# Simplex LC fibre patch cord, 2 m

**Who and why**
- Network technicians join one optical port to another, in equipment and patch panels, many times a day.
- They need a single-fibre lead with an LC plug at each end, for installed 62.5/125 µm multimode plant.

**Must fit (IEC 61754-20)**
- Port opening 4.69 mm; ports 6.25 mm apart.
- Plug front 4.42 to 4.52 mm square, clear of stops for 12.1 mm.
- Latch ears 4.2 to 4.4 mm wide, their backs 8.5 to 8.7 mm behind the front face; they must drop 0.8 mm to release.
- Ferrule 1.249 mm; its free tip 10.3 to 10.5 mm ahead of the ears' backs. It can yield 0.6 mm or more, and presses with 5 to 6 N when pushed back 0.5 mm.

**Targets**
- 500,000 cords a year.
- Loss 0.3 dB at most; 500 matings.
- Pull along the cord: 50 N. Side pull at the plug's rear: 15 N.
- Released with one finger, under 20 N, without tools, between occupied ports.
- Nothing stiffer than the cord stands more than 65 mm out of the port.
- Packed in a 200 mm square pouch, with no bend under 30 mm radius.

**Environment**
- Indoors, −20 to 70 °C. Dust must stay off the polished ends in storage; no water protection.
- Rigid plastics rated V-0.

**Cost**
- A cheap product, bought by the hundred.

**Maker**
- A cable-assembly firm with moulding, machining, sheet-metal, wire-forming, cold-forming, bonding and polishing, and suppliers for castings, extrusions, ceramics, cable and plating. Its moulders run no resins with melts above 330 °C.

---

**Where may 50 N go?**

The port settles the outside of the plug's front. What is left to me is how to carry the loads, and the first question is what must not carry them. The glass is 0.125 mm across, or 0.0123 mm². At 50 N it would see about 4,000 MPa. So the pull has to leave the cord before it reaches the fibre.

I buy a 2.8 mm simplex cord with aramid yarn and a 0.9 mm buffered fibre lying loose inside, OM1 62.5/125 µm like the installed plant. The yarn takes the pull to a metal post, the post to the plug body, and the body to the latch. The fibre is glued only in the ferrule and its carrier, and slides in the jacket. Crimping the jacket as well would be a simple way to hold it, but would risk pinching a fibre that has to move with the ferrule. I hold the jacket with heat-shrink tube instead.

**A ferrule that yields**

The contact force has a window of only 1 N, so the spring should be soft. With 0.35 mm stainless wire, 2.5 mm outside and 12 active coils, the rate is 70,000 × 0.35⁴ / (8 × 2.15³ × 12) = 1.1 N/mm. Its free length of 13.1 is held at 8.6, which gives 5.0 N at rest and 5.5 N when mated. A length error of 0.45 mm still stays in the window, though only 0.3 mm on the long side once the body's seam (below) is pushed shut. Six coils would halve the 0.45 mm.

The ferrule is a bought zirconia part, 6.4 long, pressed into a stainless barrel to a gauge so that 4.95 stands out. The barrel has a cone in front, at 30° to the axis, which centres it in the housing, and a hexagon that stops it turning and allows six positions for tuning. Once pushed off the cone, it floats 0.11 to 0.125 mm each way, about what the plug itself has in the port (0.11).

After 2.0 mm the flange meets the rear body. The tip is then 0.2 mm inside the nose, so a knock on a flat surface lands on the housing. The spring is 6.6 long there, against 4.9 solid.

**Splitting the body**

The spring and ferrule must go in from one end, and something must close over them. One long housing with the post pressed in from behind would save a moulding. But 50 N on a 3.0 mm post gripped over 5.9 mm, at a friction of 0.3, needs 3 MPa of lasting pressure, and plastic relaxes at 70 °C. I split the body instead. The rear half is moulded round the post, and the front half snaps on and compresses the spring.

Two grooves in the post, each 0.15 deep, give 2.7 mm² of bearing, so 50 N makes 19 MPa in the plastic. A 2.5 mm knurl takes twist. The snap is two barbs in side windows, biting 0.42 mm into the wall: 50 / (2 × 1.6 × 0.42) = 37 MPa, or 39 with their corners rounded, which is high for damp nylon and one more reason for the stronger resin called for below. The barbs can't stand prouder, because the frame has to enter the port. A seam of 0.15 mm lets them pass the window edges. With it shut, the stop lugs are still 12.15 mm behind the nose, and the ferrule's tip can still go 0.05 mm inside it.

**A latch in nylon**

PEI would be the natural resin for a thin, highly strained latch, but its melt is too hot for our moulders. Acetal springs well and has no V-0 grade. Polycarbonate's stiff melt is a risk in walls of 0.44 mm. I take flame-retardant PA6, which flows easily, and pay for it in strength and in sensitivity to moisture.

The latch rises rearward at 14° from a root near the nose. Nylon wants a longer, deeper arm, so the slot beneath runs on under the root and the roof dips 0.3 mm to give it room. The arm is 3.25 wide and at least 1.0 deep from its root to the ears' ramps.

A pull acts on the ears about 1.85 mm above the arm's middle at the root: 50 × 1.85 = 93 N·mm, trying to fold the latch upward. I lean the ears' backs 8°, about as much as the 8.5 to 8.7 window takes. That returns 50 × tan 8° × 5.5 = 39 N·mm. The port has to hold the rest.

The latch ends only 1.3 mm behind the 12.1 mm that the port takes up, too little for a finger, and its free end would snag other cords. A trigger on the rear body reaches forward over it instead. Its leg is 0.5 mm thick and about 5 mm long, and its nose extends past the latch's end bead, so a lifted latch stays underneath. The rear block is 5.5 mm square, which leaves 0.75 mm between plugs at 6.25 pitch.

**Bending and dust**

A soft TPE boot is stretched over the crimp sleeve, with a lip in front of the sleeve's edge. Four pairs of 0.5 mm slots alternate between the sides and top and bottom. On the inside of a bend a slot closes after 11 to 12°, so the bend passes on to the next. The heat-shrink tube runs 19 mm beyond the boot and softens the last step. A TPE cap plugs the nose bore and stays 1.5 mm clear of the polished tip.

**Making a million of each**

- Housing, rear body, boot and cap are injection moulded, with halves parting sideways. Latch, trigger, windows and slots are therefore all side profiles, and cores along the axis form the bores, with 0.5° of draft on those over 5 mm deep.
- The barrel is turned and drilled from 2.8 mm hexagon bar in free-machining 303, so the flange needs no milling.
- The post is sawn from brass tube, then grooved and knurled. The crimp sleeve is cold-formed in ductile brass.
- The spring is coiled, and a PTFE guide tube is cut from extruded stock.
- Ferrule, cord and heat-shrink tube are bought.

**Order of assembly**

Press the ferrule into the barrel and push the guide tube on its tail. Drop spring and ferrule unit into the rear body and snap the housing on; the nylon should be conditioned first, because dry it is brittle. Thread boot, heat-shrink tube and sleeve on the cord and strip it. Inject epoxy through the guide tube, which keeps it off the spring, and feed in the fibre. Spread the yarn over the post, slide the sleeve up and crimp it. Cure, cleave, shrink the tube and push the boot home. Then polish, measure and cap.

The cord is coiled in four turns at 78 mm radius, two wide and two high.

**Check against the brief**

- Port sizes: met for the frame (4.47 in 4.42 to 4.52), the ears' width (4.3 in 4.2 to 4.4) and the lugs (at least 12.15, against 12.1). The ears' backs are too near their limit: they lean from 8.60 to 8.51, with the tip 10.40 to 10.31 ahead, which leaves 0.01 mm for moulding. The ears must move 0.05 mm back, and the tip stay where it is.
- Ferrule: travel met, 2.0 mm against 0.6, or 1.85 mm with the seam shut. The force is 5.5 N when mated, or 5.7 N with the seam shut, but only at nominal sizes: wire 0.005 mm thicker would bring the latter to the 6 N limit. The spring's drawing must therefore fix its load at 8.1 mm long.
- Ear drop: met, about 1.2 to 1.3 mm before the latch lies on the housing, where 0.8 is needed.
- Release with one finger between occupied ports: to be tested. It needs no tool, and I estimate 3 to 6 N damp; dry nylon is stiffer, and both springs are then near yield at full press.
- 50 N pull: missed over the full range. I estimate that the damp latch bears 55 N at 23 °C if the port holds its ears down, with local yielding at the root, and only about 32 N at 70 °C. On a smooth ledge, open above, it may slide up and fold at 20 to 40 N.
- 15 N side pull: missed. The estimate is 8 N upward and 13 N downward before the plug bends.
- Reach out of the port: met, 54 mm of the 65 allowed, to the end of the heat-shrink tube.
- Pouch: met, about 172 × 163 mm in 200 square. The tightest bend is where the leads cross, at roughly 40 mm against 30.
- Length: met, 2 m of cord between the plugs' strain reliefs.
- V-0: to be confirmed. Both rigid mouldings are in a V-0 grade, but its rating has to hold in walls under 0.4 mm.
- Dust: met in storage by the caps. Each has a 3.4 mm ring squeezed in the 3.1 mm nose, and the barrel's cone closes the bore behind.
- Loss and 500 matings: to be tested.
- Cost: not costed. Parts and assembly time have to be priced before release, with the new resin.

The two misses come from nylon in a latch and spigot this small. Before release, housing and rear body must change to a stronger resin, with latch and trigger sized again for it. The model doesn't have these changes yet: it still shows the nylon housing and rear body, with latch and trigger sized for nylon. PEI has over twice the strength of damp nylon, but the buyer would have to accept an outside moulder and the price. First samples need pulling, side-loading and cycling in real ports before release, at −20 and 70 °C too.

design.py (build123d, millimetres) builds the pieces and their assembly, and ends with product, the parts list, where each made piece names the folder of its shop programs. Its other words: bodies: what moves as one, the first standing still; joins: how the copies of a body hold; joints: a tree, each at 0 in the pose drawn; after: joints that move first; holds_by: the pair that keeps a setting, or hand, or load; stops: copies that meet at the end of a range; followers: pushed along until they touch; springs: their two ends; cables: drawn only; order: each copy with the way it comes from, and how far; show: about six seconds of the product at work; set: formed after fitting; comes_out: pulls right out; in_place: wound, tied or threaded where it sits; limbs: a latch, tab or flap that bends as part of its piece; yearly: how many are made in a year; spec: the ratings, loads, sizes and flows of such a product; tools: tool points with their payload; tolerances: datums, sizes and fits that matter, by piece.

FILE: design.py
"""Simplex LC to LC multimode patch cord, 2 m."""
from math import cos, radians, sin, sqrt, tan

from build123d import *


# Plug pieces lie along x, with the housing's nose at x = 0, the cord toward +x and the latch up.
# Mating face: LC plug, IEC 61754-20
frame, frame_r = 4.47, 0.4
top = frame / 2
nose_d, nose_depth, nose_r = 3.1, 3.4, 0.3
catch_x, ear_w, ear_z = 8.6, 4.3, 5.05
catch_lean = 8
latch_w, tail_w, root_z = 3.25, 2.3, 5.65 - top
ferrule_d, ferrule_l, ferrule_out, ferrule_bore, tip_d, tip_chamfer = 1.249, 6.4, 4.95, 0.127, 0.75, 0.4
entry_d, entry_l = 0.9, 0.7  # the cone that leads the glass into the ferrule
tip_x = catch_x - 10.4
ferrule_end = tip_x + ferrule_l

# Housing
housing_l, core_draft = 11.9, 0.5
root_x, bend_x, ramp_x, knee_x, latch_end = 1.2, 4.5, 6.5, 11.5, 13.4
# A latch of PA6 needs a longer and deeper arm than one of PEI: its slot runs on under the root, and dips into the roof
hinge_x, root_gap, latch_belly = 3.0, 0.4, (6.0, 2.5)
dip_z, dip_x, dip_end = top - 0.3, 6.0, 7.0
hinge_gap, latch_angle, latch_t, tail_t, latch_tip_z, latch_tip_r = 0.5, 14, 0.65, 1.4, 6.45, 0.4
tail_ramp, tail_rise, ear_land = 0.4, 0.45, 0.4
window_x, window_l, window_h, window_r = 9.4, 1.1, 1.9, 0.15  # its rear edge holds the barb
throat_d, seat_af, seat_corners = 2.4, 3.05, 3.45
pocket_x, pocket_w, pocket_r = 6.8, 3.6, 0.5
slit_x, slit_w = 5.0, 1.6  # in roof and floor: they let the side walls spread over the barbs
gate_x, gate_recess_l, gate_recess = 3.8, 1.0, 0.1  # keeps the gate's scar under the sliding floor

# Rear body
shoulder_x = housing_l + 0.15  # the seam lets the barbs pass their windows' edges while the walls are spread; pushed shut, it leaves the lugs over 12.1 from the nose
block_x, body_end, block_w, block_r = 14.0, 19.6, 5.5, 0.8
lug_x, lug_w, lug_h = 12.3, 5.3, 1.0
trigger_w, trigger_t, trigger_root_r, rib_r, rib_count = 2.3, 0.5, 0.3, 0.15, 4
# The nose reaches past the bead, so that a lifted latch stays under it; the pad is short and the leg long for PA6
trigger_tip, trigger_crown, trigger_heel, trigger_bulge = (12.5, 7.3), (14.2, 7.55), (16.1, 6.25), 0.2
trigger_belly = [(13.1, 6.95), (14.0, 6.4), (14.6, 5.6), (15.3, 5.35), (16.1, 5.5)]  # a cam on the latch's bead
spigot_w, spring_bore, barb_out, barb_l, barb_h, barb_crown, barb_land = 3.54, 2.6, 2.2, 1.0, 1.6, 0.25, 0.3

# Ferrule unit and spring
barrel_x, barrel_nose_d, cone_angle = tip_x + ferrule_out, 1.9, 30
flange_af, flange_end, pilot_d, pilot_end = 2.8, 5.1, 1.7, 7.3
stem_d, barrel_end, barrel_bore, funnel_d, lead_in = 1.4, 9.8, 1.0, 1.2, 0.1
seat_d, relief_d, relief_l = 1.225, 1.15, 0.6  # the ferrule is pressed in to a gauge; the relief takes the reamer's chips
guide_d, guide_bore, guide_l = 1.6, 1.3, 16.5  # stretched on the stem; it meets the jacket before it can leave it
spring_d, spring_wire, spring_coils, spring_free = 2.5, 0.35, 12, 13.1  # 5.5 N when mated
stroke, mated = 2.0, 0.5  # a knock drives the tip inside the nose before the stop is loaded

# Crimp
post_x, post_end, post_d, post_bore = 13.7, 26.0, 3.0, 1.8
groove_d, groove_w, groove_xs = 2.7, 0.8, (16.4, 18.0, 22.6, 24.2)
knurl_l = 2.5  # at the post's front end: keys it against turning in the rear body
yarn_x, yarn_d, bead_d = 22.0, 3.2, 2.9
sleeve_x, neck_x, sleeve_end, sleeve_t = 21.5, 26.7, 30.0, 0.25
neck_bore = 2.9  # clears the jacket and is never crimped; its step stops on the post's end

# Boot, heat-shrink tube and cap
boot_taper_x, boot_end, boot_end_d = 30.0, 47.3, 4.5
boot_bore, lip_d, lip_end, waist_x = 3.65, 3.4, 21.2, 38.0  # clears the tube and is stretched on the sleeve, with a lip before its edge
mouth_d, mouth_l = 4.1, 0.7
slot_x, slot_pitch, slot_stagger, slot_w, bridge = 36.9, 4.3, 1.5, 0.5, 1.2
shrink_end, shrink_t, shrink_cone = 66.5, 0.25, 0.8
cap_x, cap_d, cap_t, cap_neck_d = -4.1, 4.5, 0.8, 3.5
cap_bore, cap_flare, ring_x, ring_d = 1.7, 0.7, 1.2, 3.4  # its ring is squeezed in the nose, and its end stops on the nose's floor

# Cord
cord_d, coil_r, turns, strand_pitch = 2.8, 78.0, 4, 2.9
glass_d, buffer_d, cord_bore = 0.125, 0.9, 1.3  # the buffer lies loose in the yarn
steps_at, step_over = (410, 745, 1065), 30  # degrees round the coil from its front
nose_span, plug_y, plug_stagger, plug_z = 154.5, -88.0, 0.4, block_w / 2
plugs = [Pos(-nose_span / 2, plug_y - plug_stagger, plug_z), Pos(nose_span / 2, plug_y + plug_stagger, plug_z) * Rot(0, 0, 180)]
# The leads cross between the plugs: x, and y and z from plug_y and plug_z
lead_over = [(0, -1.1, 0.7), (11, -2.5, 2.2), (22, -2.4, 3.5), (33, 0.4, 4.3), (45, 7.1, 3.5), (60.5, 24, 2.6), (71.5, 45, 1.8), (77.5, 68, 1.5)]
lead_under = [(-25, 12.2, -1.3), (-11, 5.7, -0.8), (0, 1.8, -0.2)]


def slope(degrees):
    return tan(radians(degrees))


def across(x):
    return Plane.YZ.offset(x)


def turned(*points):
    """A solid of revolution about x, from (x, diameter) round its section."""
    with BuildPart() as solid:
        with BuildSketch():
            Polygon(*[(x, d / 2) for x, d in points], align=None)
        revolve(axis=Axis.X)
    return solid.part


def cone_x(d):
    """Where the barrel's cone, and so its seat, has this diameter."""
    return barrel_x + (d - barrel_nose_d) / 2 / slope(cone_angle)


def coned_hexagon(af, nose, end):
    """The barrel's flange, or its seat in the housing."""
    with BuildPart() as solid:
        with BuildSketch(across(cone_x(nose))):
            RegularPolygon(af / 2, 6, major_radius=False)
        extrude(amount=end - cone_x(nose))
        add(turned((cone_x(nose), 0), (cone_x(nose), nose), (cone_x(seat_corners), seat_corners), (end, seat_corners), (end, 0)), mode=Mode.INTERSECT)
    return solid.part


def under_latch(x, above=0.0):
    """A point on the latch's sloping underside, or above it."""
    return x, top + hinge_gap + (x - bend_x) * slope(latch_angle) + above


def nose_recess():
    return turned((0, 0), (0, nose_d), (nose_depth, nose_d), (nose_depth, throat_d), (cone_x(throat_d), throat_d), (cone_x(throat_d), 0))


def housing_cavity():
    with BuildPart() as cavity:
        with BuildSketch(across(housing_l)):
            RectangleRounded(pocket_w, pocket_w, pocket_r)
        extrude(amount=pocket_x - housing_l, taper=core_draft)
        with BuildSketch(across(housing_l)):
            RectangleRounded(pocket_w + 2 * lead_in, pocket_w + 2 * lead_in, pocket_r + lead_in)
        extrude(amount=-2 * lead_in, taper=45)
        add(coned_hexagon(seat_af, throat_d, pocket_x))
        with BuildSketch() as slit:
            Polygon((slit_x, -slit_w / 2), (housing_l, -slit_w / 2 - lead_in), (housing_l, slit_w / 2 + lead_in), (slit_x, slit_w / 2), align=None)
            fillet(slit.vertices().group_by(Axis.X)[0], frame_r)
        extrude(amount=top, both=True)
    return cavity.part


def make_housing():
    with BuildPart() as housing:
        with BuildSketch(Plane.YZ):
            RectangleRounded(frame, frame, frame_r)
        extrude(amount=housing_l)
        fillet(housing.faces().sort_by(Axis.X)[0].edges(), nose_r)
        # Latch: root and springy arm
        with BuildSketch(Plane.XZ) as arm:
            with BuildLine():
                Polyline((hinge_x, top), (root_x, top), (root_x, root_z), (bend_x - latch_t, root_z))
                TangentArc((bend_x - latch_t, root_z), under_latch(ramp_x, latch_t), tangent=(1, 0))
                Polyline(under_latch(ramp_x, latch_t), under_latch(catch_x, latch_t), under_latch(catch_x + latch_t * slope(catch_lean)),
                         latch_belly, (hinge_x, dip_z + root_gap), (hinge_x, top))
            make_face()
            fillet(arm.vertices().group_by(Axis.X)[0].sort_by(Axis.Y)[-1], frame_r)
        extrude(amount=latch_w / 2, both=True)
        # The slot's round end, and the dip that takes the pressed arm
        with BuildSketch(Plane.XZ):
            Polygon((hinge_x, dip_z), (dip_x, dip_z), (dip_end, top), (hinge_x, top), align=None)
            with Locations((hinge_x, dip_z + root_gap / 2)):
                Circle(root_gap / 2)
        extrude(amount=top, both=True, mode=Mode.SUBTRACT)
        # Tail, with the bead that the trigger presses
        bead_x = latch_end - 2 * latch_tip_r
        with BuildSketch(Plane.XZ):
            with BuildLine():
                Polyline((bead_x, latch_tip_z), under_latch(bead_x, tail_t), under_latch(ramp_x + tail_ramp, tail_t), under_latch(ramp_x, latch_t),
                         under_latch(ramp_x), under_latch(knee_x), under_latch(latch_end, tail_rise), (latch_end, latch_tip_z))
                TangentArc((latch_end, latch_tip_z), (bead_x, latch_tip_z), tangent=(0, 1))
            make_face()
        extrude(amount=tail_w / 2, both=True)
        # Ears: a ramp in front, the catch behind
        foot = under_latch(catch_x, latch_t)
        with BuildSketch(Plane.XZ):
            Polygon(under_latch(ramp_x, latch_t), foot, (catch_x - (ear_z - foot[1]) * slope(catch_lean), ear_z), (catch_x - ear_land, ear_z), align=None)
        extrude(amount=ear_w / 2, both=True)
        add([nose_recess(), housing_cavity()], mode=Mode.SUBTRACT)
        with BuildSketch(Plane.XZ):
            with Locations((window_x - window_l / 2, 0)):
                RectangleRounded(window_l, window_h, window_r)
        extrude(amount=top, both=True, mode=Mode.SUBTRACT)
        with Locations((gate_x, 0, -top)):
            Box(gate_recess_l, frame, 2 * gate_recess, mode=Mode.SUBTRACT)
    return housing.part


def spring_pocket():
    mouth = flange_end + stroke
    return turned((mouth, 0), (mouth, spring_bore + 2 * (post_x - mouth) * slope(core_draft)), (post_x, spring_bore), (post_x, 0))


def barbs():
    """A ramp at each side, crowned so that its corners don't plough the housing's walls."""
    with BuildPart() as pair:
        with BuildSketch():
            Polygon((window_x - barb_l, 0), (window_x, 0), (window_x, barb_out), (window_x - barb_land, barb_out), (window_x - barb_l, spigot_w / 2 - lead_in), align=None)
            mirror(about=Plane.XZ)
        extrude(amount=barb_h / 2, both=True)
        with BuildSketch(across(window_x)):
            RectangleRounded(2 * barb_out, barb_h, barb_crown)
        extrude(amount=-barb_l, mode=Mode.INTERSECT)
    return pair.part


def make_rear_body():
    with BuildPart() as body:
        with BuildSketch(across(block_x)):
            RectangleRounded(block_w, block_w, block_r)
        extrude(amount=body_end - block_x)
        fillet(body.faces().filter_by(Axis.X).edges(), nose_r)
        with BuildSketch(across(shoulder_x)):
            RectangleRounded(frame, frame, frame_r)
        extrude(amount=block_x - shoulder_x)
        # Stop lugs
        with Locations((lug_x, 0, -top)):
            Box(block_x + block_r - lug_x, lug_w, lug_h, align=(Align.MIN, Align.CENTER, Align.MIN))
        # Spigot and barbs; its end is the ferrule's rear stop
        with BuildSketch(across(shoulder_x)):
            RectangleRounded(spigot_w, spigot_w, pocket_r)
        extrude(amount=flange_end + stroke - shoulder_x, taper=core_draft)
        fillet(body.faces().filter_by(Axis.X).sort_by(Axis.X)[1].inner_wires()[0].edges(), lead_in)
        add(barbs())
        # Trigger, with grooves for the finger
        (x, z), roof = trigger_tip, block_w / 2
        r = trigger_crown[1] - z
        with BuildSketch(Plane.XZ) as trigger:
            with BuildLine():
                Line((x, z + r), trigger_crown)
                back = SagittaArc(trigger_crown, trigger_heel, trigger_bulge)
                Polyline(trigger_heel, (body_end, roof), (body_end, roof - nose_r), (body_end - trigger_t * sqrt(2), roof), trigger_belly[-1])
                Spline(*trigger_belly[::-1], (x, z - r))
                TangentArc((x, z - r), (x, z + r), tangent=(-1, 0))
            make_face()
            fillet(trigger.vertices().sort_by_distance((*trigger_belly[-1], 0))[0], trigger_t)
            with Locations(*[back @ ((i + 0.5) / rib_count) for i in range(rib_count)]):
                Circle(rib_r, mode=Mode.SUBTRACT)
        extrude(amount=trigger_w / 2, both=True)
        fillet(body.edges().filter_by(Axis.Y).sort_by_distance((body_end - trigger_t * sqrt(2), 0, roof))[0], trigger_root_r)
        add([spring_pocket(), post_outside()], mode=Mode.SUBTRACT)
    return body.part


def post_outside():
    grooves = [p for x in groove_xs for p in ((x, post_d), (x, groove_d), (x + groove_w, groove_d), (x + groove_w, post_d))]
    return turned((post_x, 0), (post_x, post_d), *grooves, (post_end - lead_in, post_d), (post_end, post_d - 2 * lead_in), (post_end, 0))


def post_passages():
    """The chamfer that leads the guide tube in, and the bore."""
    return [turned((post_x, 0), (post_x, post_bore + 2 * lead_in), (post_x + lead_in, post_bore), (post_x + lead_in, 0)),
            turned((post_x + lead_in, 0), (post_x + lead_in, post_bore), (post_end, post_bore), (post_end, 0))]


def make_crimp_post():
    with BuildPart() as post:
        add(post_outside())
        add(post_passages(), mode=Mode.SUBTRACT)
    return post.part


def make_barrel():
    with BuildPart() as barrel:
        add(coned_hexagon(flange_af, barrel_nose_d, flange_end))
        add(turned((flange_end, 0), (flange_end, pilot_d), (pilot_end, pilot_d), (pilot_end, stem_d),
                   (barrel_end - 3 * lead_in, stem_d), (barrel_end, guide_bore), (barrel_end, 0)))
        # Seat, relief, bore for the buffer, and the funnel that leads the fibre in
        relief_end, funnel_x = ferrule_end + relief_l, barrel_end - (funnel_d - barrel_bore) / 2 / slope(cone_angle)
        add(turned((barrel_x, 0), (barrel_x, seat_d), (ferrule_end, seat_d), (ferrule_end, relief_d), (relief_end, relief_d), (relief_end, barrel_bore),
                   (funnel_x, barrel_bore), (barrel_end, funnel_d), (barrel_end, 0)), mode=Mode.SUBTRACT)
    return barrel.part


def make_ferrule():
    # The polished tip is domed by a few microns, and drawn flat
    return turned((tip_x, ferrule_bore), (tip_x, tip_d), (tip_x + tip_chamfer, ferrule_d), (ferrule_end - lead_in, ferrule_d),
                  (ferrule_end, ferrule_d - 2 * lead_in), (ferrule_end, entry_d), (ferrule_end - entry_l, ferrule_bore))


def make_guide_tube():
    with BuildPart() as tube:
        with BuildSketch(across(pilot_end)):
            Circle(guide_d / 2)
            Circle(guide_bore / 2, mode=Mode.SUBTRACT)
        extrude(amount=guide_l)
    return tube.part


def make_spring():
    with BuildPart() as spring:
        with BuildSketch():
            Circle(spring_d / 2)
            Circle(spring_d / 2 - spring_wire, mode=Mode.SUBTRACT)
        extrude(amount=post_x - flange_end)
    return spring.part


def shell(inside, wall):
    """A thin sleeve round these (x, diameter)."""
    return turned(*inside, *[(x, d + 2 * wall) for x, d in inside[::-1]])


def crimp_line():
    """Where sleeve and yarn meet: two beads press the yarn into the post's grooves."""
    beads = [p for x in groove_xs[2:] for p in ((x, yarn_d), (x + groove_w / 3, bead_d), (x + 2 * groove_w / 3, bead_d), (x + groove_w, yarn_d))]
    return *beads, (post_end + lead_in, yarn_d)


def make_crimp_sleeve():
    """As crimped on the yarn, over the post only; the neck carries the heat-shrink tube, which holds the jacket."""
    return shell([(sleeve_x, yarn_d), *crimp_line(), (neck_x, neck_bore), (sleeve_end, neck_bore)], sleeve_t)


def make_shrink_tube():
    neck_d = neck_bore + 2 * sleeve_t
    return shell([(neck_x, neck_d), (sleeve_end, neck_d), (sleeve_end + shrink_cone, cord_d), (shrink_end, cord_d)], shrink_t)


def boot_passages():
    """The bore before and behind its waist."""
    waist_d = boot_bore - 2 * (waist_x - sleeve_x) * slope(core_draft)
    return [turned((body_end, 0), (body_end, mouth_d), (body_end + mouth_l, lip_d), (lip_end, lip_d), (sleeve_x, boot_bore), (waist_x, waist_d), (waist_x, 0)),
            turned((waist_x, 0), (waist_x, waist_d), (boot_end, waist_d + 2 * (boot_end - waist_x) * slope(core_draft)), (boot_end, 0))]


def make_boot():
    with BuildPart() as boot:
        add(turned((body_end, 0), (body_end, block_w), (boot_taper_x, block_w), (boot_end, boot_end_d), (boot_end, 0)))
        add(boot_passages(), mode=Mode.SUBTRACT)
        # Slots, in turn at the sides and at top and bottom
        reach = (bridge + block_w) / 2
        for x in (slot_x, slot_x + slot_pitch):
            with Locations((x, reach, 0), (x, -reach, 0), (x + slot_stagger, 0, reach), (x + slot_stagger, 0, -reach)):
                Box(slot_w, block_w, block_w, mode=Mode.SUBTRACT)
    return boot.part


def cap_hollow():
    """It clears the ferrule, and flares to clear the barrel's nose."""
    floor, flare_x = cap_x + cap_t, nose_depth - cap_flare
    return turned((floor, 0), (floor, cap_bore), (flare_x, cap_bore + 2 * (flare_x - floor) * slope(core_draft)), (nose_depth, throat_d), (nose_depth, 0))


def make_dust_cap():
    floor = cap_x + cap_t
    with BuildPart() as cap:
        add(turned((cap_x, 0), (cap_x, cap_d), (floor, cap_d), (floor, cap_neck_d), (0, nose_d), (ring_x - 0.6, nose_d), (ring_x - 0.2, ring_d), (ring_x + 0.2, ring_d),
                   (ring_x + 0.8, nose_d), (nose_depth, nose_d - 2 * lead_in), (nose_depth, 0)))
        add(cap_hollow(), mode=Mode.SUBTRACT)
        fillet(cap.edges().filter_by(GeomType.CIRCLE).sort_by(Axis.X)[0], 2 * lead_in)
    return cap.part


def make_fibre_end():
    """The stripped end of the cord's one fibre: epoxied in ferrule and barrel, free to slide in the jacket."""
    return turned((tip_x, 0), (tip_x, glass_d), (ferrule_end, glass_d), (ferrule_end, buffer_d), (sleeve_end, buffer_d), (sleeve_end, 0))


def make_cord_end():
    """The cord inside a plug: its jacket, and its aramid yarn spread over the post."""
    with BuildPart() as cord:
        add(turned((yarn_x, cord_bore), (yarn_x, yarn_d), *crimp_line(), (neck_x, cord_d), (shrink_end, cord_d), (shrink_end, cord_bore)))
        add(post_outside(), mode=Mode.SUBTRACT)
    return cord.part


def on_plug(plug, x, z=0.0):
    return tuple((plug * Pos(x, 0, z)).position)


def coil_point(angle):
    """The turns lie two wide and two high; the cord steps in, down and out again, once in each turn."""
    shares = [min(max((angle - start) / step_over, 0), 1) for start in steps_at]
    inward, down, outward = [s * s * (3 - 2 * s) for s in shares]
    r = coil_r + strand_pitch * (0.5 - inward + outward)
    return r * sin(radians(angle)), -r * cos(radians(angle)), cord_d / 2 + strand_pitch * (1 - down)


def cord_run():
    """Points and directions from one plug, round the coil, to the other."""
    over, under = ([(x, plug_y + y, plug_z + z) for x, y, z in lead] for lead in (lead_over, lead_under))
    coil = [coil_point(angle) for angle in range(90, 360 * turns - 15, 15)]
    points = [on_plug(plugs[0], shrink_end), *over, *coil, *under, on_plug(plugs[1], shrink_end)]
    ways = [(Vector(b) - Vector(a)).normalized() + (Vector(c) - Vector(b)).normalized() for a, b, c in zip(points, points[1:], points[2:])]
    return zip(points, [(1, 0, 0), *[tuple(way.normalized()) for way in ways], (1, 0, 0)])


if __name__ == "__main__":
    housing, rear_body, post, barrel, ferrule = make_housing(), make_rear_body(), make_crimp_post(), make_barrel(), make_ferrule()
    guide, spring, sleeve, shrink = make_guide_tube(), make_spring(), make_crimp_sleeve(), make_shrink_tube()
    boot, cap, cord, fibre = make_boot(), make_dust_cap(), make_cord_end(), make_fibre_end()
    assembly = Compound(children=[
        *[plug * cord for plug in plugs],  # Cord end
        *[plug * fibre for plug in plugs],  # Fibre end
        *[plug * housing for plug in plugs],  # Housing
        *[plug * rear_body for plug in plugs],  # Rear body
        *[plug * post for plug in plugs],  # Crimp post
        *[plug * barrel for plug in plugs],  # Barrel
        *[plug * ferrule for plug in plugs],  # Ferrule
        *[plug * guide for plug in plugs],  # Guide tube
        *[plug * Pos(flange_end, 0, 0) * Rot(0, 90, 0) * spring for plug in plugs],  # Spring
        *[plug * sleeve for plug in plugs],  # Crimp sleeve
        *[plug * shrink for plug in plugs],  # Heat-shrink tube
        *[plug * boot for plug in plugs],  # Boot
        *[plug * cap for plug in plugs],  # Dust cap
    ])

ends = [(1, plugs[0], 1), (2, plugs[1], -1)]  # number, place, and the way from nose to cord along x
beige, white, jacket = "#e2e3d0 plastic", "#f6f6fa plastic", "#4c5953 plastic"
latch_press, trigger_press, cap_off = 17.5, 22.0, 10  # the latch's knee then lies on the housing, with the ears 1.2 lower
latch_root, trigger_root = (hinge_x + 1.2, (dip_z + root_gap + root_z) / 2), (body_end - 1, block_w / 2 + 0.5)
run = [["cord", point, way] for point, way in cord_run()]
fibre_ends = [[f"ferrule {n}", on_plug(plug, sleeve_end), (1, 0, 0)] for n, plug, _ in ends]

product = {
    "name": "Simplex LC fibre patch cord",
    "yearly": 500000,
    "pieces": {
        "Housing": {"folder": "housing", "material": "PA6 V0", "finish": beige},
        "Rear body": {"folder": "rear_body", "material": "PA6 V0", "finish": beige},
        "Crimp post": {"folder": "crimp_post", "material": "brass C360", "finish": "brass"},
        "Barrel": {"folder": "barrel", "material": "stainless steel 303", "finish": "stainless steel"},
        "Guide tube": {"folder": "guide_tube", "material": "PTFE", "finish": white},
        "Spring": {"folder": "spring", "material": "stainless steel 304", "finish": "stainless steel"},
        "Crimp sleeve": {"folder": "crimp_sleeve", "material": "brass C260", "finish": "brass", "set": True},
        "Boot": {"folder": "boot", "material": "TPE", "finish": white},
        "Dust cap": {"folder": "dust_cap", "material": "TPE", "finish": white},
        "Ferrule": {"bought": "LC zirconia ferrule 1.249 x 6.4, multimode", "material": "zirconia ceramic", "finish": "white ceramic", "grams": 0.05},
        "Heat-shrink tube": {"bought": "thin-wall polyolefin heat-shrink tube 4.8 / 2.4 x 40", "material": "TPE", "finish": white, "grams": 0.1},
        # Cord and fibre are one uncut length: their ends are pieces, and what lies between stands under cables
        "Cord end": {"bought": "simplex fibre cord 2.8 mm, aramid and LSZH: one end of the 2 m length", "material": "TPE", "finish": jacket, "grams": 0.3},
        "Fibre end": {"bought": "tight-buffered fibre 0.9 mm, OM1 62.5/125, the core of the cord", "material": "glass", "finish": white, "grams": 0.02},
    },
    "bodies": {
        "cord": ["Cord end-1", "Cord end-2"],
        **{f"ferrule {n}": [f"Ferrule-{n}", f"Barrel-{n}", f"Guide tube-{n}", f"Fibre end-{n}"] for n, _, _ in ends},
        **{f"cap {n}": [f"Dust cap-{n}"] for n, _, _ in ends},
    },

    "joins": [[f"{a}-{n}", f"{b}-{n}", how] for n, _, _ in ends for a, b, how in [
        ("Ferrule", "Barrel", "press"), ("Guide tube", "Barrel", "press"), ("Fibre end", "Barrel", "glue"),
        ("Rear body", "Crimp post", "overmould"), ("Housing", "Rear body", "snap"),
        ("Crimp post", "Cord end", "crimp"), ("Crimp sleeve", "Cord end", "crimp"),
        ("Heat-shrink tube", "Crimp sleeve", "press"), ("Heat-shrink tube", "Cord end", "press"), ("Boot", "Crimp sleeve", "press")]],
    "joints": [joint for n, plug, way in ends for joint in (
        {"name": f"cap {n}", "type": "slide", "on": "cord", "moves": f"cap {n}", "at": on_plug(plug, 0), "axis": [-way, 0, 0],
         "range": [0, cap_off], "comes_out": True, "holds_by": [f"Dust cap-{n}", f"Housing-{n}"]},
        {"name": f"ferrule {n}", "type": "slide", "on": "cord", "moves": f"ferrule {n}", "at": on_plug(plug, flange_end), "axis": [way, 0, 0],
         "range": [0, stroke], "after": {f"cap {n}": cap_off}})],
    "stops": [{"joint": f"ferrule {n}", "at": at, "between": [f"Barrel-{n}", f"{stop}-{n}"]} for n, _, _ in ends for at, stop in ((0, "Housing"), (stroke, "Rear body"))]
    + [{"joint": f"latch {n}", "at": latch_press, "between": [f"latch {n}", f"Housing-{n}"]} for n, _, _ in ends],
    "springs": [{"copy": f"Spring-{n}", "from": ["cord", on_plug(plug, post_x)], "to": [f"ferrule {n}", on_plug(plug, flange_end)]} for n, plug, _ in ends],
    "cables": [{"d": cord_d, "finish": jacket, "through": run},
               {"d": buffer_d, "finish": white, "through": [fibre_ends[0], *run, fibre_ends[1]]}],  # the fibre inside the jacket
    "limbs": [limb for n, plug, way in ends for limb in (
        {"name": f"latch {n}", "of": f"Housing-{n}", "box": [[latch_root[0], -3, top + 0.05], [latch_end + 0.1, 3, 8]],
         "at": on_plug(plug, *latch_root), "axis": [0, way, 0], "range": [0, latch_press]},
        {"name": f"trigger {n}", "of": f"Rear body-{n}", "box": [[shoulder_x, -2, trigger_root[1]], [body_end, 2, 8]],
         "at": on_plug(plug, *trigger_root), "axis": [0, -way, 0], "range": [0, trigger_press]})],
    "followers": [{"joint": f"latch {n}", "between": [f"latch {n}", f"trigger {n}"], "toward": -1} for n, _, _ in ends],
    "order": [step for n, _, way in ends for step in (
        {"put": [f"Crimp post-{n}"], "from": [0, 0, 1], "travel": 10},
        {"put": [f"Rear body-{n}"], "from": [-way, 0, 0], "travel": 10},  # injected round the post in its mould
        {"put": [f"Spring-{n}"], "from": [-way, 0, 0], "travel": 18},
        {"group": f"ferrule unit {n}", "steps": [
            {"put": [f"Barrel-{n}"]},
            {"put": [f"Ferrule-{n}"], "from": [-way, 0, 0], "travel": 4},
            {"put": [f"Guide tube-{n}"], "from": [way, 0, 0], "travel": 6}]},
        {"put": [f"@ferrule unit {n}"], "from": [-way, 0, 0], "travel": 28},
        {"put": [f"Housing-{n}"], "from": [-way, 0, 0], "travel": 17},  # it holds the spring down; epoxy is then injected through the guide tube
        {"put": [f"Cord end-{n}"], "in_place": "threaded"},
        {"put": [f"Fibre end-{n}"], "in_place": "threaded"},  # it comes inside the cord; cured, cleaved and polished in the plug
        # Boot, tube and sleeve wait on the cord, threaded on before it was stripped, and are now slid home
        {"put": [f"Crimp sleeve-{n}"], "from": [way, 0, 0], "travel": 47},
        {"put": [f"Heat-shrink tube-{n}"], "in_place": "threaded"},  # slid on wide, then shrunk by hot air
        {"put": [f"Boot-{n}"], "from": [way, 0, 0], "travel": 49},
        {"put": [f"Dust cap-{n}"], "from": [-way, 0, 0], "travel": 7})],
    "show": [{"move": {f"{joint} {n}": value for n, _, _ in ends}, "seconds": seconds} for joint, value, seconds in (
        ("cap", cap_off, 1.2), ("ferrule", mated, 0.8), ("trigger", trigger_press, 1.2), ("ferrule", 0, 0.6), ("trigger", 0, 1), ("cap", 0, 1.2))],
    "spec": {
        "mates": [["Housing-1", "LC plug"], ["Housing-2", "LC plug"]],
        "swap": {"pull": [1, 0, 0], "grip": "Rear body-1", "release": "trigger 1", "tools": False},
        "loads": [{"on": "Crimp post-1", "newtons": 50, "way": [1, 0, 0]}],  # a pull on the cord, which the yarn hands to the post
        "ip": 20, "celsius": [-20, 70],
        "grams": 18,  # plugs 4, cord 14
    },
    "tolerances": {"Barrel": {"features": [{"at": [ferrule_end - 0.5, 0, 0], "d": seat_d, "size": "H7"}]}},  # the ferrule is ground within 0.003
}
